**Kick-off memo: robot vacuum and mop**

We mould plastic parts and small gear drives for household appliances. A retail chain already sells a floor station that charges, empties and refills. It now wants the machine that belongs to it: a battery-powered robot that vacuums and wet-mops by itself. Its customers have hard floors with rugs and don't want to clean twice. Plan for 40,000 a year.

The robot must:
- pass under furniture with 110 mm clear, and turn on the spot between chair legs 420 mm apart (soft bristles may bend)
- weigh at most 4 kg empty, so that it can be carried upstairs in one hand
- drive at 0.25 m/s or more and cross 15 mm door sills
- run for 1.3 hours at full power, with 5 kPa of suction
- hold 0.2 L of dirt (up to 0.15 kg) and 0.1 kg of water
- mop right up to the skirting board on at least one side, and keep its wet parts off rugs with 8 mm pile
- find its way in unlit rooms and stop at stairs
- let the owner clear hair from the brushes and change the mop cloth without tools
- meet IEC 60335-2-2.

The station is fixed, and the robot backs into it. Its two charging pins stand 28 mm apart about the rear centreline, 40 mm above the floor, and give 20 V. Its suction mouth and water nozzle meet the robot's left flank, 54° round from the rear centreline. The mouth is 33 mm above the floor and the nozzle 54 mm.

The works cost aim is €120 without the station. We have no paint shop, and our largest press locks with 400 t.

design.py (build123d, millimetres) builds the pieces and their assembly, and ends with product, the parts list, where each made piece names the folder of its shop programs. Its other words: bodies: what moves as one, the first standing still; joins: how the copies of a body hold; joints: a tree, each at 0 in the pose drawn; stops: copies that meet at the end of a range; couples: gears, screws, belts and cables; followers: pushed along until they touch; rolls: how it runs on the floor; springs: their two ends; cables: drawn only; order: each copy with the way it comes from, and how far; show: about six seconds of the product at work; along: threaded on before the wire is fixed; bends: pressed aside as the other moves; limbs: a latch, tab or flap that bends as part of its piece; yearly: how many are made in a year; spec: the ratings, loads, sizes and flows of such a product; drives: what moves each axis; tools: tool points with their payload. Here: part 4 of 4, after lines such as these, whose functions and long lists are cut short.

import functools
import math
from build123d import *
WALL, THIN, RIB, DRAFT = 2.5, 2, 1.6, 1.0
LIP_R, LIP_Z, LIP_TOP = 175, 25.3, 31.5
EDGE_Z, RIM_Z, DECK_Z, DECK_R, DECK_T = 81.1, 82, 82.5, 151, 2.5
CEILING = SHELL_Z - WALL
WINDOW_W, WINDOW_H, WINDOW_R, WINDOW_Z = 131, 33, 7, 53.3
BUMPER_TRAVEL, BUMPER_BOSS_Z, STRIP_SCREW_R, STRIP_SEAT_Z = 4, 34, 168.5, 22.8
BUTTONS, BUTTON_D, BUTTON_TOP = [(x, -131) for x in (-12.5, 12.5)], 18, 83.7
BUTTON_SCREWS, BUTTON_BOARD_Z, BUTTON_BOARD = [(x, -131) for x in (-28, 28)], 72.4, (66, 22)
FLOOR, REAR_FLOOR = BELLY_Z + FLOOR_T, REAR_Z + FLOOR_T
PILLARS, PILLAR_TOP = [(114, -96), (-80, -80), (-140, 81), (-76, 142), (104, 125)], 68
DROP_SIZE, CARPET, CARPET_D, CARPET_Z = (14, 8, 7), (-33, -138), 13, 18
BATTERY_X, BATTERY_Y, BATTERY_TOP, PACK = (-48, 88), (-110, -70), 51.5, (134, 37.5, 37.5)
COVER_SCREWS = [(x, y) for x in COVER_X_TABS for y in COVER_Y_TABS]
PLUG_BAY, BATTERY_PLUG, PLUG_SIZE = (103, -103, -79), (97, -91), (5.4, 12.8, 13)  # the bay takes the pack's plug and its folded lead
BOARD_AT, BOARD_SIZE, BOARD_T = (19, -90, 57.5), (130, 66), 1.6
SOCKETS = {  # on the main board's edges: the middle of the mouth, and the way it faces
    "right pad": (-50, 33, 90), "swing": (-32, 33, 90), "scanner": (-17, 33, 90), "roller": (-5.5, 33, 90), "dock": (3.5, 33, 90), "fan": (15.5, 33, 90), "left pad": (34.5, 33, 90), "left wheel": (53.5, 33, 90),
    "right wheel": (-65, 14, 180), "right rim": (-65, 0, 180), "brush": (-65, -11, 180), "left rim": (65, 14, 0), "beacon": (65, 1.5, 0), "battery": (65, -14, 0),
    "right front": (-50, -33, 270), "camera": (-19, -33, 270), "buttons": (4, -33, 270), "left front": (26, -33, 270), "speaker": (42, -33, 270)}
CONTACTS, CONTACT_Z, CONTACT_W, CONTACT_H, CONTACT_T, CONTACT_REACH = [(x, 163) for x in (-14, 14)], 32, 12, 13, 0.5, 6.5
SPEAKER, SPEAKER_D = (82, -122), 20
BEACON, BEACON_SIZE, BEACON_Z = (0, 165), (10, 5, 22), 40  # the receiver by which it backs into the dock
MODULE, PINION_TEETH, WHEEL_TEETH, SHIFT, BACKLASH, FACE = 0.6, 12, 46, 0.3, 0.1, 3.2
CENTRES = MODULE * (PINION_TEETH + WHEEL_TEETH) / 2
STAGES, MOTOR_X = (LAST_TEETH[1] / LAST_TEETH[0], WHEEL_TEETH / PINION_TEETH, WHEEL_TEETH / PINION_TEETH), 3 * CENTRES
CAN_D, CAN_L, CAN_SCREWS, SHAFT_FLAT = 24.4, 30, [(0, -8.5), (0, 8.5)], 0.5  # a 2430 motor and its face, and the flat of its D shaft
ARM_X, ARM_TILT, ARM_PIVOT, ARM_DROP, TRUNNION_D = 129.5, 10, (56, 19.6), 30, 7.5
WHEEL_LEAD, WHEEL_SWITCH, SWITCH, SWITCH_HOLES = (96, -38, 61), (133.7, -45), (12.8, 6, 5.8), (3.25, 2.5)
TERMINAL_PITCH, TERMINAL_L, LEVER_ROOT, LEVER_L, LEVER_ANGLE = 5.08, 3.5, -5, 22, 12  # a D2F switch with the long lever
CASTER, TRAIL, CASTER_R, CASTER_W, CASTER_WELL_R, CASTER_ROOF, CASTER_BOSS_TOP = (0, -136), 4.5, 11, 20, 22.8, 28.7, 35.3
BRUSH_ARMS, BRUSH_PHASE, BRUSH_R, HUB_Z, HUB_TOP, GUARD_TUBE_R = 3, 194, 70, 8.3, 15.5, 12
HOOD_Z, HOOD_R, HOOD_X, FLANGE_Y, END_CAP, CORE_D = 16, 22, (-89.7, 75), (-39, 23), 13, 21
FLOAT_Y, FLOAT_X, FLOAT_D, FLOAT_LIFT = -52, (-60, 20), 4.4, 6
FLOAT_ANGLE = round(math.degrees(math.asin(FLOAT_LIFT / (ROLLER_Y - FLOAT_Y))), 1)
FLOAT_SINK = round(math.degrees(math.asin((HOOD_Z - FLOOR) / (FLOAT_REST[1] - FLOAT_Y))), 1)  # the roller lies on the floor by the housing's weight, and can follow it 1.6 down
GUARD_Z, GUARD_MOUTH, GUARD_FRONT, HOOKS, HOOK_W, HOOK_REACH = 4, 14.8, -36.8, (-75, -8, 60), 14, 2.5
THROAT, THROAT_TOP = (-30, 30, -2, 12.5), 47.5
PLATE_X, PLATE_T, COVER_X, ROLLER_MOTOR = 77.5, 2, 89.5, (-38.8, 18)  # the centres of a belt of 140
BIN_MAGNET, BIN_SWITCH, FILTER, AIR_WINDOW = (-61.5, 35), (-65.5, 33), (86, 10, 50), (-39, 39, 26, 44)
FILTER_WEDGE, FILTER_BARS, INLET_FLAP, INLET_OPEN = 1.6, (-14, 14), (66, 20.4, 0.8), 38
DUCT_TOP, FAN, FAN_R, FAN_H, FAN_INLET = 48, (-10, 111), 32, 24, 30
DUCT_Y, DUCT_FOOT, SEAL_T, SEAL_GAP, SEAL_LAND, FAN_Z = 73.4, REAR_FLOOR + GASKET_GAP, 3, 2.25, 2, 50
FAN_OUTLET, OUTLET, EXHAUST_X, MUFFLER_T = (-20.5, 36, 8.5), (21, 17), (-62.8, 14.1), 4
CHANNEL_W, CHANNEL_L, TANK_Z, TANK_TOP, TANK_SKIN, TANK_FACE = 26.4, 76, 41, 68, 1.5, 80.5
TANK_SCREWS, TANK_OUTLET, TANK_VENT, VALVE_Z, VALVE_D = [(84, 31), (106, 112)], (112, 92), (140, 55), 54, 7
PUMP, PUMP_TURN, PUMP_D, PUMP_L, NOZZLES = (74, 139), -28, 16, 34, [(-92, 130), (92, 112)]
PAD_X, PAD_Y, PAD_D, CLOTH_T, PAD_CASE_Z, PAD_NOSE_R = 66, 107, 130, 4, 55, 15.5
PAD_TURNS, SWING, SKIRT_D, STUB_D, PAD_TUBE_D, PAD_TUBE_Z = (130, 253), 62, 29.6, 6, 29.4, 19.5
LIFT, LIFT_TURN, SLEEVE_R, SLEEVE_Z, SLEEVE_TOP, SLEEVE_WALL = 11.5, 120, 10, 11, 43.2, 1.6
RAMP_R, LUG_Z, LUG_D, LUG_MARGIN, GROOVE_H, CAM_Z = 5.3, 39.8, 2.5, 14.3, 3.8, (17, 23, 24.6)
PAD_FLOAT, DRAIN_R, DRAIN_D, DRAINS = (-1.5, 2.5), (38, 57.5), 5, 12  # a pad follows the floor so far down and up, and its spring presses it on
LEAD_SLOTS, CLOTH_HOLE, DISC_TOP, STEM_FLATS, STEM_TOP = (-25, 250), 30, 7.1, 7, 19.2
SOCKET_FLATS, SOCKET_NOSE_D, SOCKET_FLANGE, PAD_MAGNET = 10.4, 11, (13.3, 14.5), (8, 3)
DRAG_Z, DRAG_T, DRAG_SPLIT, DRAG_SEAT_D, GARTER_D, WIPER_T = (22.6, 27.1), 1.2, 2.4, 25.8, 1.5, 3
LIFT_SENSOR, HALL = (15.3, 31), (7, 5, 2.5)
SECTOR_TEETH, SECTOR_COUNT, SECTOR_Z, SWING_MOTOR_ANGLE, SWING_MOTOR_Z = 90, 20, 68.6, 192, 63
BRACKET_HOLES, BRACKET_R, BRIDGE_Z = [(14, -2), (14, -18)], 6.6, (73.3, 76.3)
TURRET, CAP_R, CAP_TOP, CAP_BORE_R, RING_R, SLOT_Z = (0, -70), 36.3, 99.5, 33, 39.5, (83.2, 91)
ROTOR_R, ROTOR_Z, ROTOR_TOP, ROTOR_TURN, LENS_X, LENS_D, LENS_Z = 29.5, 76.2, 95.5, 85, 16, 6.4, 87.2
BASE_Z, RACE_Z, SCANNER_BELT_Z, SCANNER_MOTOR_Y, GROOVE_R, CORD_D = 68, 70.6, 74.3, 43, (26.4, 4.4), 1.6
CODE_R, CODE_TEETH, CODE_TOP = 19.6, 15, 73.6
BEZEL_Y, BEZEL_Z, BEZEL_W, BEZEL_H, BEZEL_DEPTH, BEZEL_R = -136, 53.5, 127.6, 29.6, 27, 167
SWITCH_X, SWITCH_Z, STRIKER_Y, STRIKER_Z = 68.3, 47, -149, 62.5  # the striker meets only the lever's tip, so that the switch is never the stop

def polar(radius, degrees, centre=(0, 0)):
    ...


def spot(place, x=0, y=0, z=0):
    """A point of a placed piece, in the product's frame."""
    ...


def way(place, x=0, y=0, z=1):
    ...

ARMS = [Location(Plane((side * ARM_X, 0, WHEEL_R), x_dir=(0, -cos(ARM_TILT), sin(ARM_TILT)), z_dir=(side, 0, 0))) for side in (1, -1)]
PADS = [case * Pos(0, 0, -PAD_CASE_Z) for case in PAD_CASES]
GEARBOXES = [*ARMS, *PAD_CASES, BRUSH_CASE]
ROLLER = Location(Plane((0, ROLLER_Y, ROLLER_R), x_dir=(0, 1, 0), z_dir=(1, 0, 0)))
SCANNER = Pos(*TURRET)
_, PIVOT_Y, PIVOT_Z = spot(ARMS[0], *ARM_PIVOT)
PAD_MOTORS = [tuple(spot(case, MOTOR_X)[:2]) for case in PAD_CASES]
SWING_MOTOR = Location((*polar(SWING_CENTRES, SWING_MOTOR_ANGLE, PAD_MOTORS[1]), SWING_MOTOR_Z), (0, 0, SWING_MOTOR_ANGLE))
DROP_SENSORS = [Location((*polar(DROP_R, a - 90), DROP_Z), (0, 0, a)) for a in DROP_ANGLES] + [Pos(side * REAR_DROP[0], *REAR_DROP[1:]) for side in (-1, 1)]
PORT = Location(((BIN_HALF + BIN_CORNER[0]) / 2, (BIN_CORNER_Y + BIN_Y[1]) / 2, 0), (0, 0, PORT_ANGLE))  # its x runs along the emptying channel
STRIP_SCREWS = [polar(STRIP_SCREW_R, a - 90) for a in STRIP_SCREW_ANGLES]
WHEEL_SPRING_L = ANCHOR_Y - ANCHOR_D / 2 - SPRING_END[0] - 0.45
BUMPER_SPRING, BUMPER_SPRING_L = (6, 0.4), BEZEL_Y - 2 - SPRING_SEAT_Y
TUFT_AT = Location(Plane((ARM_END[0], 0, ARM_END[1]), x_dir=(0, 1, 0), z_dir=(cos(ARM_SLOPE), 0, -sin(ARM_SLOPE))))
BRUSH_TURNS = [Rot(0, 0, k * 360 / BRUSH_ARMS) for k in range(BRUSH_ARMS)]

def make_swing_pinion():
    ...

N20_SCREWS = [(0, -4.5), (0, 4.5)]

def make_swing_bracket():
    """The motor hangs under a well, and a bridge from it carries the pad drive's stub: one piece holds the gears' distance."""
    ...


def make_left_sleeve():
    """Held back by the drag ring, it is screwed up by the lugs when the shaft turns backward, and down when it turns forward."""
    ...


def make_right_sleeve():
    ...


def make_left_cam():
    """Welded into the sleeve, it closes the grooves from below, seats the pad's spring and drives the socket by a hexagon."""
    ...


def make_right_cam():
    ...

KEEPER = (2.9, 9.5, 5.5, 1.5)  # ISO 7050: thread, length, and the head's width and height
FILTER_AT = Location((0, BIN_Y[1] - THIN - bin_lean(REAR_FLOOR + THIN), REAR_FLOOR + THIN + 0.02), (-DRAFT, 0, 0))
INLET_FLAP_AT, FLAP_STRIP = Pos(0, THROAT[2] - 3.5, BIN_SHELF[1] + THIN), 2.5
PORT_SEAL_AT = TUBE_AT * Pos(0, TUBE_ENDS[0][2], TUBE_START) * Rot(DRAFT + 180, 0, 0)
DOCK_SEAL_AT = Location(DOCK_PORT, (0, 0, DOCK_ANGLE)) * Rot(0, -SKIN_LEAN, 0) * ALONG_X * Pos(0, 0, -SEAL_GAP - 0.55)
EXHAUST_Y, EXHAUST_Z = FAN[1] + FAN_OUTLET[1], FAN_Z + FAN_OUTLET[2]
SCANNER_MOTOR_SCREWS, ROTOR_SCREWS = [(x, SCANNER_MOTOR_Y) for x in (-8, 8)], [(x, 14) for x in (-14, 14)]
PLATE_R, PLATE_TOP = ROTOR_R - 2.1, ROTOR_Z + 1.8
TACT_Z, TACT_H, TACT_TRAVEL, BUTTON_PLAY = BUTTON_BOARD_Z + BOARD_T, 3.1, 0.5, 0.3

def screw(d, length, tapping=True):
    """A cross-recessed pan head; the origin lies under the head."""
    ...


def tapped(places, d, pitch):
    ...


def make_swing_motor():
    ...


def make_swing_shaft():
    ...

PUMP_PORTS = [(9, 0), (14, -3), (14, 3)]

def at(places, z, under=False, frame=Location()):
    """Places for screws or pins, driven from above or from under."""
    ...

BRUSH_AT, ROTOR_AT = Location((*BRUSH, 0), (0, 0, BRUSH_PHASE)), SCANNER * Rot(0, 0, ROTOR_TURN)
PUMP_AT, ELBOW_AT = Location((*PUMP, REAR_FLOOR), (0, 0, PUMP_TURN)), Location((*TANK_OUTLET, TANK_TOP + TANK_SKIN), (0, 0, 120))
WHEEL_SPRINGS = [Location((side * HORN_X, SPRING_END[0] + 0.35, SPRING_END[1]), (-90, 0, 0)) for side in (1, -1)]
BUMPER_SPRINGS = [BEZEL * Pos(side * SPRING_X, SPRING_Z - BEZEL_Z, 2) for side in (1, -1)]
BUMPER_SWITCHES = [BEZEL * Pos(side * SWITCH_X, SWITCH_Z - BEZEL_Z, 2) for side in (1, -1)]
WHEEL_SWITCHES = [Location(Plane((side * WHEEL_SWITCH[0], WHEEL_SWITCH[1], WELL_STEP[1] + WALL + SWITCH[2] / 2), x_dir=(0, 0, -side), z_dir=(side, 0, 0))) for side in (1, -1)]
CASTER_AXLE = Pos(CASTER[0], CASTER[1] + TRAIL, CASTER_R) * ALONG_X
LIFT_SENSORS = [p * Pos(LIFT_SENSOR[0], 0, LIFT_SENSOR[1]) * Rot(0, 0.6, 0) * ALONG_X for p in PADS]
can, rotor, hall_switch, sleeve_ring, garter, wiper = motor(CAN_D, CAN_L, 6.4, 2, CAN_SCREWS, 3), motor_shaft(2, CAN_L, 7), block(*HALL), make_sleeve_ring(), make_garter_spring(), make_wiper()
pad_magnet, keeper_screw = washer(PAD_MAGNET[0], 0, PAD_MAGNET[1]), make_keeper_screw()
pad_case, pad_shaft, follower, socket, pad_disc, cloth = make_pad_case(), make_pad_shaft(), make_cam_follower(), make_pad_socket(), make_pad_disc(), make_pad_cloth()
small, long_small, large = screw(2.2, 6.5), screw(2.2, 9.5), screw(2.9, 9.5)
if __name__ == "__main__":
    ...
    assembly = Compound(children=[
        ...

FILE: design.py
        *[p * Pos(0, 0, DRAG_Z[0] + 1 + GARTER_D / 2) * garter for p in PADS],  # Garter spring
        *[p * Pos(0, 0, DRAG_Z[0] - WIPER_T) * wiper for p in PADS],  # Wiper
        PADS[0] * make_left_sleeve(),  # Left sleeve-1
        PADS[1] * make_right_sleeve(),  # Right sleeve-1
        PADS[0] * make_left_cam(),  # Left cam-1
        PADS[1] * make_right_cam(),  # Right cam-1
        *[p * sleeve_ring for p in PADS],  # Sleeve ring
        *[p * socket for p in PADS],  # Pad socket
        *[p * Pos(0, 0, STEM_TOP) * pad_magnet for p in PADS],  # Pad magnet
        *[p * pad_disc for p in PADS],  # Pad disc
        *[p * Pos(0, 0, STEM_TOP) * keeper_screw for p in PADS],  # Keeper screw
        *[p * cloth for p in PADS],  # Pad cloth
        SWING_MOTOR * make_swing_bracket(),  # Swing bracket-1
        SWING_MOTOR * make_swing_motor(),  # Swing motor-1
        SWING_MOTOR * make_swing_shaft(),  # Swing motor shaft-1
        SWING_MOTOR * Pos(0, 0, SECTOR_Z - 0.2 - SWING_MOTOR_Z) * make_swing_pinion(),  # Swing pinion-1
        *[p * screw(1.6, 4, False) for p in at(N20_SCREWS, 2, frame=SWING_MOTOR)],  # Swing motor screw
        *[p * small for p in at(BRACKET_HOLES, 2, frame=SWING_MOTOR)],  # Bracket screw
    ])


def n(name, *numbers):
    """Names of copies: n("Pin", 1, 2)."""
    return [f"{name}-{k}" for k in numbers or (1,)]


def first(name, count):
    return n(name, *range(1, count + 1))


def ones(*names):
    return [f"{name}-1" for name in names]


def made(material, finish, *names, **more):
    return {name: {"folder": name.lower().replace(" ", "_"), "material": material, "finish": finish, **more} for name in names}


def bought(what, *names, **more):
    return {name: {"bought": what, **more} for name in names}


def unit(what, finish, material, **grams):
    return {name.replace("_", " "): {"bought": what, "finish": finish, "material": material, "grams": g} for name, g in grams.items()}


def motor_unit(what, name, grams, threads):
    return {name: {"bought": what, "finish": "zinc steel", "material": "steel", "grams": grams, "threads": threads}, f"{name} shaft": {"bought": what, "finish": "steel", "material": "steel"}}


WHITE, DARK, BLACK, GREY, NATURAL = "#eceaec plastic", "#2b2b2d plastic", "#101012 plastic", "#8b8d90 plastic", "#e9e4d4 plastic"
PIECES = {
    **made("ABS", WHITE, "Top shell", "Front deck", "Lid", "Bumper", "Bumper strip", "Button", "Tank", "Tank lid"),
    **made("PC-ABS", WHITE, "Turret cap"),
    **made("ABS", DARK, "Chassis", "Battery cover", "Left wheel housing", "Right wheel housing", "Wheel hub", "Brush case", "Brush lid", "Roller housing", "Roller guard", "Belt cover", "Fan duct", "Exhaust duct", "Emptying tube"),
    **made("ABS", GREY, "Pad case", "Pad lid", "Pad disc"),
    **made("ABS", BLACK, "Sensor bezel"),
    **made("ABS", "clear", "Bin", "Bin lid"),
    **made("PC", "#1b1b1f plastic", "Pane"),
    **made("PC", "#2a45b0 plastic", "Scanner rotor", "Rotor plate"),
    **made("PC-ABS", BLACK, "Scanner base"),
    **made("PA6-GF30", DARK, "Left arm", "Right arm", "Arm lid", "Drive plate", "Caster fork", "Swing bracket"),
    **made("acetal (POM)", NATURAL, "Double gear", "Slow gear", "Swing lid", "Roller pulley", "Motor pulley", "Scanner pulley", "Drive plug", "Bearing plug", "End cap", "Pivot cap"),
    **made("PA6", NATURAL, "Pinion", "Output gear", "Brush gear", "Swing pinion", "Cam follower", "Pad socket"),
    **made("PBT-GF30", NATURAL, "Left sleeve", "Right sleeve", "Left cam", "Right cam", "Sleeve ring"),
    **made("acetal (POM)", NATURAL, "Drag ring", flexible=True),
    **made("acetal (POM)", DARK, "Caster wheel"),
    **made("PP", DARK, "Brush hub"),
    **made("TPE", "black rubber", "Tyre"),
    **made("silicone", "#2a45b0 rubber", "Roller fins"),
    **made("silicone", "grey rubber", "Throat boot"),
    **made("rubber EPDM", "grey rubber", "Floor lip", "Bin flap", "Inlet flap"),
    **made("foam", "black foam", "Bin gasket", "Bin seal", "Port seal", "Dock seal", "Duct gasket", "Fan seal", "Muffler", "Battery pad"),
    **made("felt", "grey felt", "Wiper"),
    **made("felt", "#c9cbd0 felt", "Pad cloth"),
    **made("silicone", "grey rubber", "Gap pad"),
    **made("aluminium 5052-H32", "aluminium", "Heat spreader"),
    **made("aluminium 6063-T6", "aluminium", "Roller tube"),
    **made("cold-heading steel C10C", "nickel", "Axle", "Pad shaft", "Caster stem", "Caster pin"),
    **made("brass C260", "nickel", "Charging contact"),
    **made("mild steel S235", "zinc steel", "Trim weight"),
    **made("spring steel", "steel", "Wheel spring", "Bumper spring"),
    **made("stainless steel 304", "steel", "Pad spring"),
    **made("FR4", "green", "Main board", "Button board"),
    **bought("TAPPING 2.9x9.5", "Pillar screw", "Bezel screw", "Housing screw", "Brush case screw", "Tank screw", "Cover screw"),
    **bought("TAPPING 2.9x13", "Fan screw"),
    **bought("TAPPING 2.9x32", "Weight screw"),
    **bought("countersunk tapping screw ISO 7050 2.9x9.5", "Keeper screw", finish="nickel", material="steel", grams=0.4, threads=[{"male": True, "d": KEEPER[0], "pitch": -1.1, "from": [0, 0, -KEEPER[3]], "to": [0, 0, -KEEPER[1]]}]),
    **bought("TAPPING 2.2x9.5", "Strip screw", "Turret screw", "Plate screw"),
    **bought("TAPPING 2.2x6.5", "Button screw", "Board screw", "Contact screw", "Rotor screw", "Gearbox screw", "Pivot screw", "Belt cover screw", "Bracket screw"),
    # The motors' screws are bought with a locking patch, which these names leave out
    **bought("ISO7045 M3x5", "Motor screw"),
    **bought("ISO7045 M2.5x5", "Roller motor screw"),
    **bought("ISO7045 M2x4", "Scanner motor screw"),
    **bought("ISO7045 M1.6x4", "Swing motor screw"),
    **bought("ISO2338 2x16", "Gear pin"),
    **bought("DIN6799 3.2", "Caster clip"),
    **bought("MAGNET 6x2", "Lid magnet", "Bin magnet"),
    **bought("MAGNET 8x3", "Pad magnet"),
    **bought("BEARING 684", "Roller inner ring", "Roller outer ring"),
    **bought("BEARING 6803", "Scanner inner ring", "Scanner outer ring"),
    **unit("miniature ball bearing MR85ZZ 5x8x2.5", "steel", "steel", Pad_inner_ring=0.2, Pad_outer_ring=0.2),
    **unit("stainless ball bearing S6700-2RS 10x15x4", "steel", "stainless steel 420", Pulley_inner_ring=0.8, Pulley_outer_ring=1.1),
    **unit("sintered bronze bush 5x8x4", "bronze", "bronze", Axle_bush=0.8),
    **unit("sintered bronze bush 8x11x12", "bronze", "bronze", Brush_bush=3.5),
    **motor_unit("brushless motor 2430, 14.4 V 5 W, 4600 rpm, with D shaft, built-in driver, current limit and speed output", "Wheel motor", 48, tapped(CAN_SCREWS, 3, 0.5)),
    **motor_unit("brushless motor 2430, 14.4 V 7 W, 10000 rpm, with D shaft, built-in driver, current limit and speed output", "Pad motor", 48, tapped(CAN_SCREWS, 3, 0.5)),
    **motor_unit("brushed motor 320, 14.4 V 2 W, 8400 rpm, with D shaft", "Brush motor", 30, tapped(CAN_SCREWS, 3, 0.5)),
    **motor_unit("brushed motor 385, 14.4 V 14 W, 4200 rpm, with D shaft", "Roller motor", 82, tapped([(-8, 0), (8, 0)], 2.5, 0.45)),
    **motor_unit("brushed motor 300, 5 V 0.3 W, 1800 rpm, with D shaft", "Scanner motor", 22, tapped([(x, 0) for x, _ in SCANNER_MOTOR_SCREWS], 2, 0.4)),
    **motor_unit("gear motor N20 298:1, 12 V 1.5 W, 50 rpm, with Hall encoder and overload clutch of 0.12 N m", "Swing motor", 14, tapped(N20_SCREWS, 1.6, 0.35)),
    **unit("brushless blower motor 14.4 V 40 W, 35000 rpm, with driver and speed output", BLACK, "plastic", Fan=140, Impeller=15),
    **unit("lithium-ion battery pack 4S2P 18650, 14.4 V 7000 mAh, with protection board, fuse and thermistor", "#2f9e55 plastic", "plastic", Battery=430),
    **unit("two-channel peristaltic pump 12 V 1.5 W", GREY, "plastic", Pump=28),
    **unit("pleated filter E11 behind a mesh, in a gasketed frame", "white card", "card", Filter=14),
    **unit("barbed elbow with dip tube", NATURAL, "plastic", Tank_elbow=1),
    **unit("push-in silicone check valve", "grey rubber", "silicone", Refill_valve=1),
    **unit("self-adhesive vent membrane 8 mm on a polyester carrier", WHITE, "PET", Vent_patch=0.02),
    **unit("panel connector, 4 ways at 3 mm, 8 A, with the pack's plug in it", BLACK, "plastic", Battery_connector=2),
    **unit("camera module 3.3 V 0.5 W with docking infrared receiver and fill lamp", BLACK, "plastic", Camera=14),
    **unit("twin infrared docking receiver 3.3 V, 38 kHz", BLACK, "plastic", Beacon_receiver=1.5),
    **unit("slotted photo interrupter 5 V", BLACK, "plastic", Photo_interrupter=0.2),
    **unit("stainless garter spring 22 x 1.5, 3 N", "steel", "stainless steel 304", Garter_spring=0.3),
    **unit("infrared line laser module 3.3 V 0.1 W, class 1", BLACK, "plastic", Line_laser=4),
    **unit("laser triangulation head 5 V 0.5 W with line sensor, class 1", BLACK, "plastic", Scanner_optics=22),
    **unit("coupling coil 5 V with infrared data link", "copper", "copper", Scanner_coil=2),
    **unit("infrared drop sensor 3.3 V", BLACK, "plastic", Drop_sensor=2),
    **unit("ultrasonic carpet sensor 5 V in a rubber boot", "black rubber", "rubber", Carpet_sensor=4),
    **unit("Hall sensor module 3.3 V", "green plastic", "plastic", Hall_switch=0.5),
    **unit("microswitch 30 V 0.1 A with long hinge lever", BLACK, "plastic", Microswitch=1),
    **unit("microswitch 30 V 0.1 A with long hinge lever", "steel", "stainless steel 304", Switch_lever=0.1),
    **unit("tactile switch 6x6x3.1", BLACK, "plastic", Tact_switch=0.15, Tact_plunger=0.02),
    **unit("Wi-Fi antenna 2.4 GHz, self-adhesive, with coaxial lead", BLACK, "plastic", Antenna=0.3),
    **unit("speaker 20 mm 8 ohm 1 W", BLACK, "plastic", Speaker=4),
    **unit("toothed belt GT2 140x5", "black rubber", "rubber", Roller_belt=1.5),
    **unit("round belt 56 x 1.6, stretched by 7 %", "black rubber", "rubber", Scanner_belt=0.5),
    **unit("nylon bristle tuft", "#a9aaad plastic", "PA6", Tuft=0.4),
}

UP, DOWN, LEFT, RIGHT, AHEAD, BEHIND = [0, 0, 1], [0, 0, -1], [1, 0, 0], [-1, 0, 0], [0, -1, 0], [0, 1, 0]
BODIES, JOINS, JOINTS, COUPLES, DRIVES = {"frame": ["Chassis-1"]}, [], [], [], []


def put(copies, side=None, travel=90, **more):
    return {"put": [copies] if isinstance(copies, str) else copies, **({"from": side, "travel": travel} if side else {}), **more}


def group(name, *steps):
    return {"group": name, "steps": list(steps)}


def moving(name, on, copies, point, axis, **more):
    """A joint, a hinge unless its type is given, and the body of the same name that it moves."""
    BODIES[name] = copies
    JOINTS.append({"name": name, "type": "hinge", "on": on, "moves": name, "at": list(point), "axis": axis, **more})


def join(how, one, *others):
    JOINS.extend([one, other, how] for other in others)


def drive(joint, motor_name, k, rated, peak, rpm, **more):
    DRIVES.append({"joint": joint, "by": n(motor_name, k) + n(f"{motor_name} shaft", k), "rated": rated, "peak": peak, "speed": rpm * 6, "brake": False, **more})


def gear_train(k, name, on, output, motor_name, number):
    """Hinges and couples of gearbox k. Gives the copies that stand still in it, and the steps that fill and shut it."""
    box = GEARBOXES[k - 1]
    axis, back = way(box), way(box, z=-1)
    fast, slow, pinion_copy, shaft = *n("Double gear", k), *n("Slow gear", k), *n("Pinion", k), *n(f"{motor_name} shaft", number)
    moving(name, on, output, spot(box), axis)
    chain = [(name, output[0]), (f"{name} slow gear", slow), (f"{name} fast gear", fast), (f"{name} rotor", pinion_copy)]
    for station, ((before, wheel), (joint, copy)) in enumerate(zip(chain, chain[1:]), 1):
        moving(joint, on, [copy] + [shaft] * (station == 3), spot(box, station * CENTRES, 0, FACE), axis)
        COUPLES.append({"follows": joint, "drive": before, "ratio": -STAGES[station - 1], "between": [copy, wheel]})
    join("press", pinion_copy, shaft)
    pins, motor_screws, lid_screws = n("Gear pin", 2 * k - 1, 2 * k), n("Motor screw", 2 * k - 1, 2 * k), n("Gearbox screw", 3 * k - 2, 3 * k - 1, 3 * k)
    fill = [put(n(motor_name, number) + [shaft], back), put(motor_screws, axis), put(pinion_copy, axis), put(pins, axis), put(fast, axis), put(slow, axis), put(output[0], axis)]
    return n(motor_name, number) + pins + motor_screws + lid_screws, fill, [put(f"@{name} lid", axis), put(lid_screws, axis)]


# Wheels
STOPS, SPRINGS, WHEEL_STEPS, PAD_STEPS = [], [], [], []

for k, side in ((1, "left"), (2, "right")):
    arm, housing, name, out, back = f"{side.title()} arm-1", f"{side.title()} wheel housing-1", f"{side} wheel", way(ARMS[k - 1]), way(ARMS[k - 1], z=-1)
    lid, shaft, hub_copy, tyre_copy, gear_copy, coil_copy = (f"{piece}-{k}" for piece in ("Arm lid", "Axle", "Wheel hub", "Tyre", "Output gear", "Wheel spring"))
    bushes, switch = n("Axle bush", 2 * k - 1, 2 * k), n("Microswitch", k + 2) + n("Switch lever", k + 2)
    moving(f"{side} suspension", "frame", [arm, lid, *bushes], (out[0] * ARM_X, PIVOT_Y, PIVOT_Z), LEFT, range=[-ARM_DROP, 0], lifted=True)
    still, fill, shut = gear_train(k, name, f"{side} suspension", [gear_copy, shaft, hub_copy, tyre_copy], "Wheel motor", k)
    BODIES[f"{side} suspension"] += still
    drive(name, "Wheel motor", k, 0.3, 0.8, 82)
    join("press", shaft, gear_copy, hub_copy)
    join("overmould", tyre_copy, hub_copy)
    join("press", bushes[0], arm)
    join("press", bushes[1], lid)
    join("press", switch[0], housing)
    STOPS += [{"joint": f"{side} suspension", "at": end, "between": [arm, housing]} for end in (0, -ARM_DROP)]
    SPRINGS.append({"copy": coil_copy, "from": [f"{side} suspension", spot(WHEEL_SPRINGS[k - 1])], "to": ["frame", spot(WHEEL_SPRINGS[k - 1], z=WHEEL_SPRING_L)]})
    WHEEL_STEPS += [
        group(f"{name} lid", put(lid), put(bushes[1], back)),
        group(f"{name} and tyre", put(hub_copy), put(tyre_copy, in_place="poured")),  # the tyre is injected round its hub
        group(f"{side} arm", put(arm), put(bushes[0], back), put(shaft, out), *fill, *shut, put(f"@{name} and tyre", back)),
        put(f"@{side} arm", UP), put(housing, UP), put(n("Housing screw", 3 * k - 2, 3 * k - 1, 3 * k), UP), put(switch, UP), put(coil_copy, UP)]

# Pads; the right one swings out
moving("pad swing", "frame", [], (*PAD_MOTORS[1], PAD_CASE_Z), UP, range=[0, SWING])
for k, side, on, lid, hand in ((1, "left", "frame", "Pad lid-1", -1), (2, "right", "pad swing", "Swing lid-1", 1)):
    name, sleeve, cam, ends = f"{side} pad", f"{side.title()} sleeve-1", f"{side.title()} cam-1", (0, hand * LIFT_TURN)
    case, shaft, lugs, coil_copy, drag, garter_copy, felt, ring = (f"{piece}-{k}" for piece in ("Pad case", "Pad shaft", "Cam follower", "Pad spring", "Drag ring", "Garter spring", "Wiper", "Sleeve ring"))
    socket_copy, magnet_copy, disc_copy, keeper, cloth_copy = (f"{piece}-{k}" for piece in ("Pad socket", "Pad magnet", "Pad disc", "Keeper screw", "Pad cloth"))
    inner, outer, gear_copy, sensor = n("Pad inner ring", 2 * k - 1, 2 * k), n("Pad outer ring", 2 * k - 1, 2 * k), f"Output gear-{k + 2}", f"Hall switch-{k + 1}"
    still, fill, shut = gear_train(k + 2, name, on, [gear_copy, shaft, lugs, *inner], "Pad motor", k)
    BODIES[on] += [case, lid, drag, garter_copy, felt, sensor, *outer, *still]
    moving(f"{name} lift", name, [sleeve, cam, ring, coil_copy], spot(PADS[k - 1], z=LUG_Z), UP, type="screw", pitch=hand * LIFT * 360 / LIFT_TURN, range=sorted(ends), lifted=True, holds_by=[drag, sleeve])  # the pad's own motor lifts it, by turning backward
    moving(f"{name} float", f"{name} lift", [socket_copy, magnet_copy, disc_copy, keeper, cloth_copy], spot(PADS[k - 1], z=CAM_Z[0]), UP, type="slide", range=list(PAD_FLOAT), lifted=True)
    drive(name, "Pad motor", k, 0.2, 0.6, 180)
    join("press", shaft, gear_copy, lugs)
    join("glue", shaft, *inner)
    join("press", outer[0], case)
    join("press", outer[1], lid)
    join("weld", sleeve, cam, ring)
    join("glue", socket_copy, magnet_copy)
    join("magnet", keeper, magnet_copy)
    join("glue", case, felt, sensor)
    join("glue", cloth_copy, disc_copy)  # hook and loop
    STOPS += [{"joint": f"{name} lift", "at": end, "between": [sleeve, lugs]} for end in ends]
    STOPS += [{"joint": f"{name} float", "at": end, "between": [socket_copy, other]} for end, other in zip(PAD_FLOAT, (ring, cam))]
    SPRINGS.append({"copy": coil_copy, "from": [f"{name} float", spot(PADS[k - 1], z=SOCKET_FLANGE[1])], "to": [f"{name} lift", spot(PADS[k - 1], z=CAM_Z[1])]})
    PAD_STEPS += [
        group(f"{name} lid", put(lid), put([inner[1], outer[1]], DOWN)),
        group(f"{name} socket", put(socket_copy), put(magnet_copy, UP)),
        group(f"{name} drag", put(drag), put(garter_copy, UP)),
        group(f"{name} drive", put(case), put([inner[0], outer[0]], UP), put(shaft, UP), *fill, *shut, put(sensor, way(LIFT_SENSORS[k - 1]), 10), put(f"@{name} drag", DOWN), put(felt, DOWN),
              *[put(copy, DOWN) for copy in (sleeve, lugs, cam, coil_copy, f"@{name} socket", ring)]),
        put(f"@{name} drive", UP)]
moving("swing rotor", "frame", ones("Swing pinion", "Swing motor shaft"), spot(SWING_MOTOR), UP)
COUPLES.append({"follows": "swing rotor", "drive": "pad swing", "ratio": -SECTOR_TEETH / PINION_TEETH, "between": ones("Swing pinion", "Swing lid")})
drive("pad swing", "Swing motor", 1, 0.45, 0.85, 6.6)
join("press", "Swing pinion-1", "Swing motor shaft-1")

# Side brush
_, BRUSH_FILL, BRUSH_SHUT = gear_train(5, "side brush", "frame", ones("Brush gear", "Brush hub") + first("Tuft", BRUSH_ARMS), "Brush motor", 1)
drive("side brush", "Brush motor", 1, 0.05, 0.15, 150)
join("press", "Brush bush-1", "Brush lid-1")
join("snap", "Brush gear-1", "Brush hub-1")
join("press", "Brush hub-1", *first("Tuft", BRUSH_ARMS))  # each tuft is driven in with an anchor wire

# Roller
moving("roller float", "frame", ones("Roller housing", "Roller guard", "Floor lip", "Throat boot", "End cap", "Roller belt", "Drive plate", "Belt cover", "Roller motor", "Belt cover screw", "Pulley outer ring") + first("Roller outer ring", 2) + first("Roller motor screw", 2) + first("Plate screw", 2), (FLOAT_X[0], FLOAT_Y, HOOD_Z), LEFT, range=[-FLOAT_SINK, FLOAT_ANGLE], lifted=True)
moving("roller", "roller float", ones("Roller tube", "Roller fins", "Drive plug", "Bearing plug", "Roller pulley", "Pulley inner ring") + first("Roller inner ring", 2), spot(ROLLER), LEFT)
moving("roller rotor", "roller float", ones("Motor pulley", "Roller motor shaft"), spot(ROLLER, *ROLLER_MOTOR, PLATE_X), LEFT)
COUPLES.append({"follows": "roller rotor", "drive": "roller", "between": ones("Motor pulley", "Roller pulley"), "belt": "Roller belt-1"})
STOPS += [{"joint": "roller float", "at": end, "between": ["Roller housing-1", other]} for end, other in ((-FLOAT_SINK, "Chassis-1"), (FLOAT_ANGLE, "Top shell-1"))]
drive("roller", "Roller motor", 1, 0.085, 0.25, 1000)
join("press", "Roller tube-1", *ones("Roller fins", "Drive plug", "Bearing plug"))
join("press", "Bearing plug-1", "Roller inner ring-1")
join("press", "Roller pulley-1", "Roller inner ring-2", "Pulley inner ring-1")
join("glue", "Drive plate-1", "Pulley outer ring-1")
join("press", "End cap-1", "Roller outer ring-1")
join("press", "Belt cover-1", "Roller outer ring-2")
join("press", "Motor pulley-1", "Roller motor shaft-1")
join("press", "Throat boot-1", "Roller housing-1")
join("glue", "Floor lip-1", "Roller guard-1")
join("snap", "Roller housing-1", "Roller guard-1")

# Caster, scanner, fan, bumper and buttons
moving("caster swivel", "frame", ones("Caster fork", "Caster stem", "Caster clip", "Caster pin"), (*CASTER, CASTER_ROOF), UP)
moving("caster wheel", "caster swivel", ones("Caster wheel"), spot(CASTER_AXLE), LEFT)
join("press", "Caster fork-1", "Caster stem-1", "Caster pin-1")
moving("scanner", "frame", ones("Rotor plate", "Scanner rotor", "Scanner optics", "Photo interrupter", "Scanner inner ring") + first("Rotor screw", 2) + ["Scanner coil-2"], (*TURRET, RACE_Z), UP)
moving("scanner rotor", "frame", ones("Scanner pulley", "Scanner motor shaft"), spot(SCANNER, 0, SCANNER_MOTOR_Y, BASE_Z), UP)
COUPLES.append({"follows": "scanner rotor", "drive": "scanner", "between": ones("Scanner pulley", "Rotor plate"), "belt": "Scanner belt-1"})
drive("scanner", "Scanner motor", 1, 0.004, 0.01, 300)
join("press", "Scanner pulley-1", "Scanner motor shaft-1")
join("glue", "Rotor plate-1", "Scanner optics-1", "Photo interrupter-1", "Scanner coil-2", "Scanner inner ring-1")
join("glue", "Scanner base-1", "Scanner coil-1", "Scanner outer ring-1")
moving("fan", "frame", ["Impeller-1"], (*FAN, FAN_Z + 16), UP)
DRIVES.append({"joint": "fan", "by": ["Fan-1", "Impeller-1"], "rated": 0.008, "peak": 0.015, "speed": 35000 * 6, "brake": False})
moving("bumper", "frame", ones("Bumper", "Bumper strip") + first("Strip screw", len(STRIP_SCREWS)), (0, -LIP_R, WINDOW_Z), BEHIND, type="slide", range=[0, BUMPER_TRAVEL])
STOPS += [{"joint": "bumper", "at": end, "between": ones("Bumper", "Top shell")} for end in (0, BUMPER_TRAVEL)]
SPRINGS += [{"copy": f"Bumper spring-{k}", "from": ["frame", spot(p)], "to": ["bumper", spot(p, z=BUMPER_SPRING_L)]} for k, p in enumerate(BUMPER_SPRINGS, 1)]
for k, (name, place) in enumerate(zip(("start button", "dock button"), BUTTONS), 1):
    case, plunger = f"Tact switch-{k}", f"Tact plunger-{k}"
    moving(name, "frame", [f"Button-{k}", plunger], (*place, DECK_Z), DOWN, type="slide", range=[-BUTTON_PLAY, TACT_TRAVEL], holds_by=[case, plunger])  # the button lies on the plunger, which its dome holds up; they are one body
    STOPS += [{"joint": name, "at": -BUTTON_PLAY, "between": [f"Button-{k}", "Front deck-1"]}, {"joint": name, "at": TACT_TRAVEL, "between": [plunger, case]}]

# Each switch's own spring lifts its lever, and the bumper or a dropped arm presses it
FOLLOWERS = []
for k, (name, place, striker) in enumerate(zip(("left bumper switch", "right bumper switch", "left wheel switch", "right wheel switch"), BUMPER_SWITCHES + WHEEL_SWITCHES, ones("Bumper", "Bumper", "Left arm", "Right arm")), 1):
    case, lever_copy = f"Microswitch-{k}", f"Switch lever-{k}"
    moving(name, "frame", [lever_copy], spot(place, 0, LEVER_ROOT, SWITCH[1]), way(place, -1, 0, 0), range=[0, LEVER_ANGLE], holds_by=[case, lever_copy])
    STOPS += [{"joint": name, "at": end, "between": [lever_copy, case]} for end in (0, LEVER_ANGLE)]
    FOLLOWERS.append({"joint": name, "between": [lever_copy, striker], "toward": -1})

# What is fast to the frame. Lid and bin lift out by hand, and count as frame
join("press", "Chassis-1", "Carpet sensor-1")
join("snap", "Chassis-1", "Battery connector-1")
join("glue", "Chassis-1", "Battery pad-1", "Duct gasket-1", "Hall switch-1", "Beacon receiver-1", *first("Drop sensor", len(DROP_SENSORS)))
join("glue", "Chassis-1", "Pump-1")  # foam tape between its ribs
join("press", "Top shell-1", "Front deck-1")
join("glue", "Top shell-1", "Speaker-1", "Antenna-1", *n("Lid magnet", 1, 2, 3))
join("glue", "Lid-1", *n("Lid magnet", 4, 5, 6))
JOINS += [[*n("Lid magnet", k, k + 3), "magnet"] for k in (1, 2, 3)]
join("solder", "Button board-1", *first("Tact switch", 2))
join("glue", "Sensor bezel-1", "Pane-1", "Camera-1", *first("Line laser", 2), *first("Microswitch", 2))
join("glue", "Bin-1", "Bin magnet-1")
join("glue", "Bin-1", "Bin flap-1")  # along its top edge only: the fan sucks it shut and the dock sucks it open
join("glue", "Bin-1", "Inlet flap-1")  # along its front edge
join("snap", "Bin-1", "Bin lid-1", "Filter-1")
join("glue", "Bin lid-1", "Bin gasket-1")
join("glue", "Fan duct-1", "Bin seal-1", "Fan seal-1")
join("glue", "Exhaust duct-1", "Fan-1", "Muffler-1")
join("glue", "Emptying tube-1", "Port seal-1", "Dock seal-1")
join("weld", "Tank-1", "Tank lid-1")
join("glue", "Tank lid-1", "Tank elbow-1", "Vent patch-1")
join("press", "Tank-1", "Refill valve-1")

ORDER = [
    put("Chassis-1"), put(first("Drop sensor", len(DROP_SENSORS)) + ones("Carpet sensor", "Beacon receiver", "Hall switch", "Battery connector", "Duct gasket"), UP),
    group("caster", put("Caster fork-1"), put("Caster stem-1", DOWN), put("Caster wheel-1", DOWN), put("Caster pin-1", LEFT)),
    put("@caster", DOWN), put("Caster clip-1", RIGHT, 10),
    *WHEEL_STEPS,
    group("side brush lid", put("Brush lid-1"), put("Brush bush-1", UP)),
    group("brush drive", put("Brush case-1"), *BRUSH_FILL, *BRUSH_SHUT),
    put("@brush drive", UP), put(first("Brush case screw", 3), UP),
    group("end cap", put("End cap-1"), put(["Roller inner ring-1", "Roller outer ring-1"], LEFT)),
    group("roller", put("Roller tube-1"), put("Roller fins-1", LEFT, 180), put("Drive plug-1", LEFT), put("Bearing plug-1", RIGHT), put("@end cap", RIGHT)),
    group("roller motor", put("Drive plate-1"), put(ones("Pulley inner ring", "Pulley outer ring"), LEFT), put(ones("Roller motor", "Roller motor shaft"), RIGHT), put(first("Roller motor screw", 2), LEFT), put("Motor pulley-1", LEFT)),
    group("belt cover", put("Belt cover-1"), put(["Roller inner ring-2", "Roller outer ring-2"], RIGHT)),
    group("roller unit", put("Roller housing-1"), put("@roller", DOWN), put("@roller motor", LEFT), put("Roller pulley-1", LEFT), put("Roller belt-1", in_place="wound"), put("@belt cover", LEFT), put(first("Plate screw", 2) + ["Belt cover screw-1"], LEFT), put("Throat boot-1", UP)),
    put("@roller unit", UP), put(first("Pivot cap", 2), UP), put(first("Pivot screw", 4), UP),
    group("duct", put("Fan duct-1"), put("Bin seal-1", AHEAD), put("Fan seal-1", UP)),
    group("exhaust", put("Exhaust duct-1"), put("Muffler-1", BEHIND)),
    put(first("Charging contact", 2), UP), put(first("Contact screw", 2), UP), put("@duct", UP), put(ones("Fan", "Impeller"), UP), put(first("Fan screw", 3), UP), put("@exhaust", BEHIND), put("Pump-1", UP),
    group("swing drive", put("Swing bracket-1"), put(ones("Swing motor", "Swing motor shaft"), DOWN), put(first("Swing motor screw", 2), UP), put("Swing pinion-1", UP)),
    *PAD_STEPS, put("@swing drive", path=[[0, 0, 3.3], [round(4.5 * v, 2) for v in way(SWING_MOTOR, 1, 0, 0)], [0, 0, 90]]), put(first("Bracket screw", 2), UP),
    group("emptying tube", put("Emptying tube-1"), put("Port seal-1", way(PORT_SEAL_AT)), put("Dock seal-1", way(DOCK_SEAL_AT))), put("@emptying tube", UP),
    group("tank", put("Tank-1"), put("Tank lid-1", UP), put(ones("Tank elbow", "Vent patch"), UP)),
    put("@tank", UP), put(first("Tank screw", 2), UP),
    group("front sensors", put("Sensor bezel-1"), put("Camera-1", BEHIND), put(first("Line laser", 2), BEHIND), put("Pane-1", AHEAD), *[put(n("Microswitch", k) + n("Switch lever", k), AHEAD) for k in (1, 2)], put(first("Bumper spring", 2), AHEAD)),
    put("@front sensors", UP), put(first("Bezel screw", 2), UP), put("Trim weight-1", UP), put(first("Weight screw", 2), UP),
    put("Heat spreader-1", UP), put("Gap pad-1", UP), put("Main board-1", UP), put(first("Board screw", 4), UP),
    group("scanner head", put("Rotor plate-1"), put("Scanner optics-1", UP), put(["Scanner coil-2", "Photo interrupter-1"], DOWN), put("Scanner rotor-1", UP), put(first("Rotor screw", 2), DOWN)),
    group("scanner", put("Scanner base-1"), put(ones("Scanner inner ring", "Scanner outer ring"), UP), put("Scanner coil-1", UP), put(ones("Scanner motor", "Scanner motor shaft"), DOWN), put(first("Scanner motor screw", 2), UP), put("Scanner pulley-1", UP), put("@scanner head", UP), put("Scanner belt-1", in_place="wound")),
    group("button board", put("Button board-1"), *[put(n("Tact switch", k) + n("Tact plunger", k), UP) for k in (1, 2)]),
    group("top", put("Top shell-1"), put(n("Lid magnet", 1, 2, 3), UP), put(ones("Speaker", "Antenna"), DOWN), put("Turret cap-1", UP), put("@scanner", DOWN), put(first("Turret screw", 3), DOWN), put("@button board", DOWN), put(first("Button", 2), UP), put("Front deck-1", UP), put(first("Button screw", 2), DOWN)),
    put("@top", UP), put(first("Pillar screw", len(PILLARS)), DOWN), put("Refill valve-1", way(PORT, 1, 0, 0)),
    put("Bumper-1", path=[[0, 0, 3.3], [0, -200, 0]]), put("Bumper strip-1", DOWN), put(first("Strip screw", len(STRIP_SCREWS)), DOWN),
    put("Battery pad-1", DOWN), put("Battery-1", DOWN), put("Battery cover-1", DOWN), put(first("Cover screw", len(COVER_SCREWS)), DOWN),
    group("guard", put("Roller guard-1"), put("Floor lip-1", BEHIND)),
    put("@guard", turn={"at": [0, GUARD_FRONT, HOOD_Z], "axis": LEFT, "angle": -10}, path=[[0, 3, -0.55], [0, 0, -60]]),
    group("brush", put("Brush hub-1"), *[put(f"Tuft-{k}", way(BRUSH_AT * turn * TUFT_AT), 20) for k, turn in enumerate(BRUSH_TURNS, 1)]),
    put("@brush", DOWN),
    *[step for k in (1, 2) for step in (group(f"pad {k}", put(f"Pad disc-{k}"), put(f"Keeper screw-{k}", UP), put(f"Pad cloth-{k}", DOWN)), put(f"@pad {k}", DOWN))],
    group("bin lid", put("Bin lid-1"), put("Bin gasket-1", DOWN)),
    group("bin", put("Bin-1"), put("Bin magnet-1", UP), put("Bin flap-1", way(PORT, 1, 0, 0)), put("Inlet flap-1", UP), put("Filter-1", way(FILTER_AT)), put("@bin lid", UP)),
    put("@bin", UP),
    group("lid", put("Lid-1"), put(n("Lid magnet", 4, 5, 6), DOWN)), put("@lid", UP),
]


def cable(d, finish, *points, start="frame", end="frame", aside=0.0):
    """A cable through the points, or so far beside them, from one body to another."""
    heading = lambda a, b: (Vector(b) - Vector(a)).normalized()
    legs = [heading(a, b) for a, b in zip(points, points[1:])]
    ways = [legs[0], *[(a + b).normalized() for a, b in zip(legs, legs[1:])], legs[-1]]
    across, through = Vector(0.6, 0.5, 0.2), []
    for body, point, w in zip([start] * (len(points) - 1) + [end], points, ways):
        across = (across - w * across.dot(w)).normalized()
        through.append([body, [round(v, 2) for v in Vector(point) + across * aside], [round(v, 3) for v in w]])
    return {"d": d, "finish": finish, "through": through}


def pair(d, *points, **ends):
    """A red and a black wire, side by side."""
    return [cable(d, finish, *points, aside=side * d / 2, **ends) for side, finish in ((1, RED_LEAD), (-1, BLACK_LEAD))]


def trio(d, *points, **ends):
    """The two wires, with the signal lead of an encoder, speed output or thermistor between them."""
    return [cable(d, finish, *points, aside=side * d, **ends) for side, finish in ((1, RED_LEAD), (0, SIGNAL), (-1, BLACK_LEAD))]


def plug(name, height=2.4):
    """Where a lead leaves its socket on the main board."""
    x, y, facing = SOCKETS[name]
    return [spot(Pos(*BOARD_AT), *polar(out, facing, (x, y)), BOARD_T + height) for out in (-3, 4)]


def handed(side, *points):
    return [(side * x, y, z) for x, y, z in points]


def loop(centre, r, z, first_angle, last_angle):
    """A level turn in a lead that has length to spare."""
    return [(*polar(r, first_angle + k * (last_angle - first_angle) / 4, centre), z) for k in range(5)]


def left_lane(lift):
    """Past the bin, and over the tank's corner."""
    return [(x, y, z + lift) for x, y, z in ((73, -16, 61), (78.5, 6, 66), (78.5, 42, 71), (66, 68, 71), (50, 82, 70))]


def rear_lane(lift):
    """On between the fan and the left pad's drive, to the rear wall."""
    return left_lane(lift) + [(x, y, z + lift) for x, y, z in ((38, 100, 63), (26, 117, 54), (14.5, 133, 46), (9.5, 147, 38))]


RED_LEAD, BLACK_LEAD, SIGNAL, HOSE = "red rubber", "black rubber", "grey rubber", "silicone"
OVER_TANK = [*plug("left pad"), (57, -42, 62), (76, -22, 64), (81.5, 5, 68), (82, 31, 72.6), (85, 70, 73), (88, 96, 72.6), (88, 111, 63)]
PAST_BIN = [*plug("right pad"), (-38, -45, 61), (-60, -38, 59), (-82, -20, 57), (-87, 8, 52)]
SCANNER_LOOP = [*plug("scanner"), (9, -47, 63.5), (22, -40, 64.5), (36, -37, 69), *loop((64, -27), 11, 73.5, -90, 90), (38, -17, 71)]
FRONTS = {1: [*plug("left front"), (49, -132, 58)], -1: [*plug("right front"), (-36, -133, 60), (-47, -133.5, 56)]}
RIMS = {1: [*plug("left rim"), (100, -75.5, 63), (116, -72.3, 65.5)], -1: [*plug("right rim"), (-68, -91, 63), (-88, -88, 65), (-112, -75, 65.5)]}

# Rails: VBAT, 14.4 V 7 A, from the pack through its fuse and a P-FET; +5V, 3 A, from a TPS5430; +3V3, 0.8 A, from an AMS1117.
# The start key or the dock turns the P-FET on, and the STM32 holds it on; when it lets go, the pack gives 0.04 mA.
# A BQ24650 charges the pack from the dock's 20 V, ahead of the P-FET and without the STM32: 1.5 A to 16.8 V, by the pack's thermistor, and at a tenth of that from flat.
# Wheel motors, pad motors and fan have their own drivers with current limits: VBAT, commands and speed signal go through the socket of that name.
# A DRV8870, limited to 0.33 A, drives the swing. The 12 V motors of swing and pump get 80 % duty.
# An AO3400A (1 A on this board, 5.7 A at a stall) with a diode switches each of: roller, brush and pump (socket "left pad") on VBAT, each with a shunt that the STM32 reads, and the scanner's motor on +5V.
# The scanner's fixed coil takes +5V, powers the turning one across their gap.
# STM32 inputs: flank and rear drop sensors and wheel switches on the rim sockets; front drop sensors, bumper switches and carpet sensor on the front sockets; the Hall switches of bin and right lift on "right pad".
# The ESP32 has camera, line lasers, beacon receiver, the left lift's Hall switch, buttons, speaker and antenna. There are no brakes and no stop button: a lifted wheel, an edge or a stall turns the drivers off.
# The leads of the top shell and the pack have loops, so that they are plugged with the shell held up and the pack outside.
CABLES = [
    *trio(1.6, *plug("battery"), (97, -108, 62), (105, -104, 65), (103.5, -95, 68), (98, -91, 64), (*BATTERY_PLUG, BATTERY_TOP + WALL + 1.2)),
    *trio(1.6, (*BATTERY_PLUG, BATTERY_TOP + WALL - PLUG_SIZE[2]), (98.5, -93, 35), (99.5, -99, 27), (99.5, -97, 18.5), (99, -88, 16.5), (98, -82.5, 23), (96, -84, 32), (93, -92, 35), (91.5, -99, 29), (91, -97, 20), (91, -89, 18), (91, -83, 25), (91, -84.5, 37), (87, -90, 44)),
    cable(1.3, RED_LEAD, *plug("dock"), (28, -44, 60.5), (48, -31, 59), *rear_lane(0), (3, 155.5, 35.5), (-6, 157.5, 35), (CONTACTS[0][0], 160, CONTACT_Z + 1.1)),
    cable(1.3, BLACK_LEAD, *plug("dock"), (28, -44, 62), (48, -31, 60.5), *rear_lane(1.4), (10.5, 155, 35.5), (CONTACTS[1][0], 160, CONTACT_Z + 1.1)),
    cable(1, SIGNAL, *plug("beacon"), (93, -83, 60), (90, -70, 59), (80, -50, 58), (72, -32, 60), *rear_lane(2.7), (5, 156, 38.5), (0, BEACON[1] - BEACON_SIZE[1] / 2, 38)),
    *trio(1.3, *plug("fan"), (39, -43, 62), (56, -31, 63.5), *left_lane(3.6), (28, 92, 72), (*polar(18, -25, FAN), 70.5)),
    *trio(1, *plug("swing"), (-19, -45, 63.5), (-48, -38, 64), (-78, -24, 63), (-91, 5, 57), (-95, 30, 46), (-99, 42, 38), (-105.5, 47, 35)),
    *trio(1, *PAST_BIN, (-89, 28, 38), (-89, 36, 29), (-86.5, 43, 24), (-84, 49.5, 23.4), (-82.3, 54, 24.6), end="pad swing"),
    cable(1, SIGNAL, *PAST_BIN, (-94, 32, 49), (-101, 50, 46), (-100, 70, 42), spot(LIFT_SENSORS[1], -3, 0, HALL[2]), end="pad swing"),
    cable(1, SIGNAL, *PAST_BIN, (-81, 26, 42), (-77.5, 34, 30), (-76, 36, 21.5), (-71, 36, 17.5), (*BIN_SWITCH, FLOOR + HALL[2])),
    *trio(1, *OVER_TANK, (80, 122, 50), (66, 127, 44), (55, 135, 34), (49, 139.5, 29), (43.4, 141.9, 28)),
    cable(1, SIGNAL, *OVER_TANK, (80, 121, 47), (68, 126, 40), (58, 126, 34), spot(LIFT_SENSORS[0], z=HALL[2])),
    *pair(1, *OVER_TANK, (82, 123, 52), (68, 135, 46), (56, 146, 43), (52, 150, 36), (54.5, 149, 31), (59, 147, 30)),
    *trio(1, *plug("left wheel"), (73, -45, 63), (84, -39, 65), (96, -38, 66), (107, -40, 68), (113, -48, 68), (109, -54, 64), (101, -51.5, 56.6), end="left suspension"),
    *trio(1, *plug("right wheel"), (-62, -71, 63), (-73, -51, 66.5), (-84, -40, 67), (-96, -38, 66), (-107, -40, 68), (-113, -48, 68), (-109, -54, 64), (-101, -51.5, 56.6), end="right suspension"),
    *pair(1.2, *plug("roller"), (15, -46, 58), (18, -43, 50), (24, -44, 42), (32, -47, 38), (39.5, -47, 38), end="roller float"),
    *pair(1, *plug("brush"), (-56, -98.5, 62.5), (-63, -93.5, 64.5), (-70, -95.3, 67), (-70.5, -102.5, 67.5)),
    *pair(0.9, *SCANNER_LOOP, (24, -21, 62), (CAN_D / 2, TURRET[1] + SCANNER_MOTOR_Y, 57)),
    *trio(0.6, *SCANNER_LOOP, (24, -23, 67), (16, -38, 66), (8, -56, 66.4), (2.5, -66, 66.4), (0.4, -69.3, 67.8), (*TURRET, BASE_Z + 2.5)),
    *pair(0.5, spot(SCANNER, 2.2, 0, ROTOR_Z - 1.7), spot(SCANNER, 0.6, 0, PLATE_TOP), start="scanner", end="scanner"),
    cable(0.6, SIGNAL, *[spot(ROTOR_AT, 0, y, z) for y, z in ((-CODE_R, ROTOR_Z), (-CODE_R, 79), (-17, 82), (-12, 82.5))], start="scanner", end="scanner"),
    *[cable(1.4, SIGNAL, *RIMS[side], *handed(side, (134, -73, 66), (146, -68, 66), (150, -55, 66), (151, -10, 66), (157, 25, 58), (158, 40, 40), (153, 48, 33), (150, 52, 28.5))) for side in (1, -1)],
    *[cable(1.3, SIGNAL, *RIMS[side], *handed(side, (126, -74, 58), (131, -78, 44), (131.5, -80, 34)), spot(sensor, z=DROP_SIZE[2])) for side, sensor in ((1, DROP_SENSORS[3]), (-1, DROP_SENSORS[0]))],
    *[cable(1, SIGNAL, *RIMS[side], *handed(side, (129, -72.5, 66), (135.6, -66, 68), (135.5, -56, 71.5), (132.6, -49, 71.5), (131.5, WHEEL_SWITCH[1], 66))) for side in (1, -1)],
    *[cable(1.3, SIGNAL, *FRONTS[side], *handed(side, (55, -132.5, 46), (55.5, -135, 35), (52, -142, 30)), spot(sensor, z=DROP_SIZE[2])) for side, sensor in ((1, DROP_SENSORS[2]), (-1, DROP_SENSORS[1]))],
    *[cable(1.2, SIGNAL, *FRONTS[side], *handed(side, (57, -131, 53), (64, -131, 49), (SWITCH_X, BEZEL_Y + 1, SWITCH_Z))) for side in (1, -1)],
    cable(1.3, SIGNAL, *plug("right front"), (-31, -132, 57), (-32, -133, 42), (*CARPET, CARPET_Z + 10)),
    cable(0.3, "orange plastic", *plug("camera", 1), (0, -134, 62), (0, -141, 57), (0, -148, 55)),
    *[cable(1.2, SIGNAL, *handed(side, (28, -148, 50), (29, -139, 50), (35, -134, 50), (41, -135.5, 50), (42.4, -140, 50))) for side in (1, -1)],
    *trio(0.8, *plug("buttons"), (27, -132, 63.5), (36, -130, 67), (41, -122, 70), (35, -116, 72), (24, -115.5, 72), (-22, -115.5, 72), (-33, -116, 72), (-40, -121, 70.5), (-36, -129, 68), (-20, -130, 67.5), (-6, -127, 68), (0, -124, BUTTON_BOARD_Z)),
    *pair(0.8, *plug("speaker"), (58, -132, 63), (51, -129, 67), (48, -112, 69.5), *loop((64, -72), 16, 69.5, 180, 0), (81, -110, 69), (*SPEAKER, CEILING - 4)),
    cable(1.1, BLACK_LEAD, (-8, -94, 62.5), (-16, -98, 64.5), (-36, -97, 66.3), (-49, -84, 68), *loop((-62, -50), 11, 71, 0, 180), (-68, -82, 70), (-58, -98, 70), (-56, -106, CEILING - 0.8)),
    cable(3, HOSE, spot(ELBOW_AT, 8, 0, 2.8), (104, 106, 72.6), (92, 122, 68), (83.5, 133, 56), spot(PUMP_AT, *PUMP_PORTS[0], PUMP_D + 8), spot(PUMP_AT, *PUMP_PORTS[0], PUMP_D + 4)),
    cable(3, HOSE, spot(PUMP_AT, *PUMP_PORTS[1], PUMP_D + 4), (85, 130.5, 48), (87.5, 126, 56), (91.5, 115, 56), (93, 109.5, 47), (*NOZZLES[1], 34), (*NOZZLES[1], REAR_FLOOR + 6)),
    cable(3, HOSE, spot(PUMP_AT, *PUMP_PORTS[2], PUMP_D + 4), (88, 136.5, 48), (83, 141, 55), (73, 142, 55.5), (63, 134, 51), (52, 126, 49), (32, 123, 45), (16, 132, 41), (10, 148, 44), (-3, 158, 44), (-22, 157.5, 44), (-42, 145, 46), (-62, 134, 47), (-80, 130.5, 47), (-88.5, 130, 43.5), (*NOZZLES[0], 35), (*NOZZLES[0], REAR_FLOOR + 6)),
]

product = {
    "name": "Robot vacuum and mop",
    "yearly": 40000,
    "pieces": PIECES,
    "bodies": BODIES,
    "joins": JOINS,
    "joints": JOINTS,
    "stops": STOPS,
    "couples": COUPLES,
    "drives": DRIVES,
    "springs": SPRINGS,
    "followers": FOLLOWERS,
    "limbs": [{"name": "inlet flap", "of": "Inlet flap-1", "box": [[-INLET_FLAP[0], FLAP_STRIP - INLET_FLAP[1] / 2, -1], [INLET_FLAP[0], INLET_FLAP[1], 2]], "at": spot(INLET_FLAP_AT, 0, FLAP_STRIP), "axis": LEFT, "range": [0, INLET_OPEN]}],
    "bends": [["Throat boot-1", "Bin-1"]],
    "rolls": {"along": AHEAD, "wheels": [["left wheel", "Tyre-1"], ["right wheel", "Tyre-2"], ["caster wheel", "Caster wheel-1"]]},
    "tools": [{"on": "Bin-1", "at": [0, 45, 45], "payload_kg": 0.15}, {"on": "Tank-1", "at": [115, 70, 55], "payload_kg": 0.1}],
    "cables": CABLES,
    "order": ORDER,
    "show": [
        {"move": {"scanner": 540, "side brush": -360, "roller": 720, "fan": -1440, "left pad": -360, "right pad": 360, "roll": 110}, "seconds": 2, "steady": True},
        {"move": {"scanner": 900, "side brush": -600, "roller": 1200, "fan": -2400, "left pad": -600, "right pad": 600, "roll": 180, "pad swing": SWING}, "seconds": 1.4, "steady": True},
        {"move": {"scanner": 1260, "side brush": -840, "roller": 1680, "fan": -3360, "left pad": -840, "right pad": 840, "roll": 250, "pad swing": 0, "bumper": BUMPER_TRAVEL}, "seconds": 1.4, "steady": True},
        {"move": {"scanner": 1620, "side brush": -1080, "roller": 2160, "fan": -4320, "left pad": -720, "right pad": 720, "roll": 180, "bumper": 0, "left pad lift": -LIFT_TURN, "right pad lift": LIFT_TURN, "left pad float": PAD_FLOAT[0], "right pad float": PAD_FLOAT[0]}, "seconds": 1.4},
    ],
    "spec": {"size": [None, 2 * LIP_R, 100], "grams": 3500, "volts": 14.4, "watts": 82, "run_hours": 1.2,
             "flows": [{"of": "air", "bar": 0.05, "in": [0, THROAT[2] + 7, THROAT_TOP - 2], "out": [FAN[0] + FAN_OUTLET[0], EXHAUST_Y + 4, EXHAUST_Z], "open": {"inlet flap": INLET_OPEN}, "bore": 10},
                       {"of": "water", "bar": 0.05, "in": spot(PORT, TANK_FACE + 8, 0, VALVE_Z), "out": spot(ELBOW_AT, z=-4), "bore": 1.5}]},
}
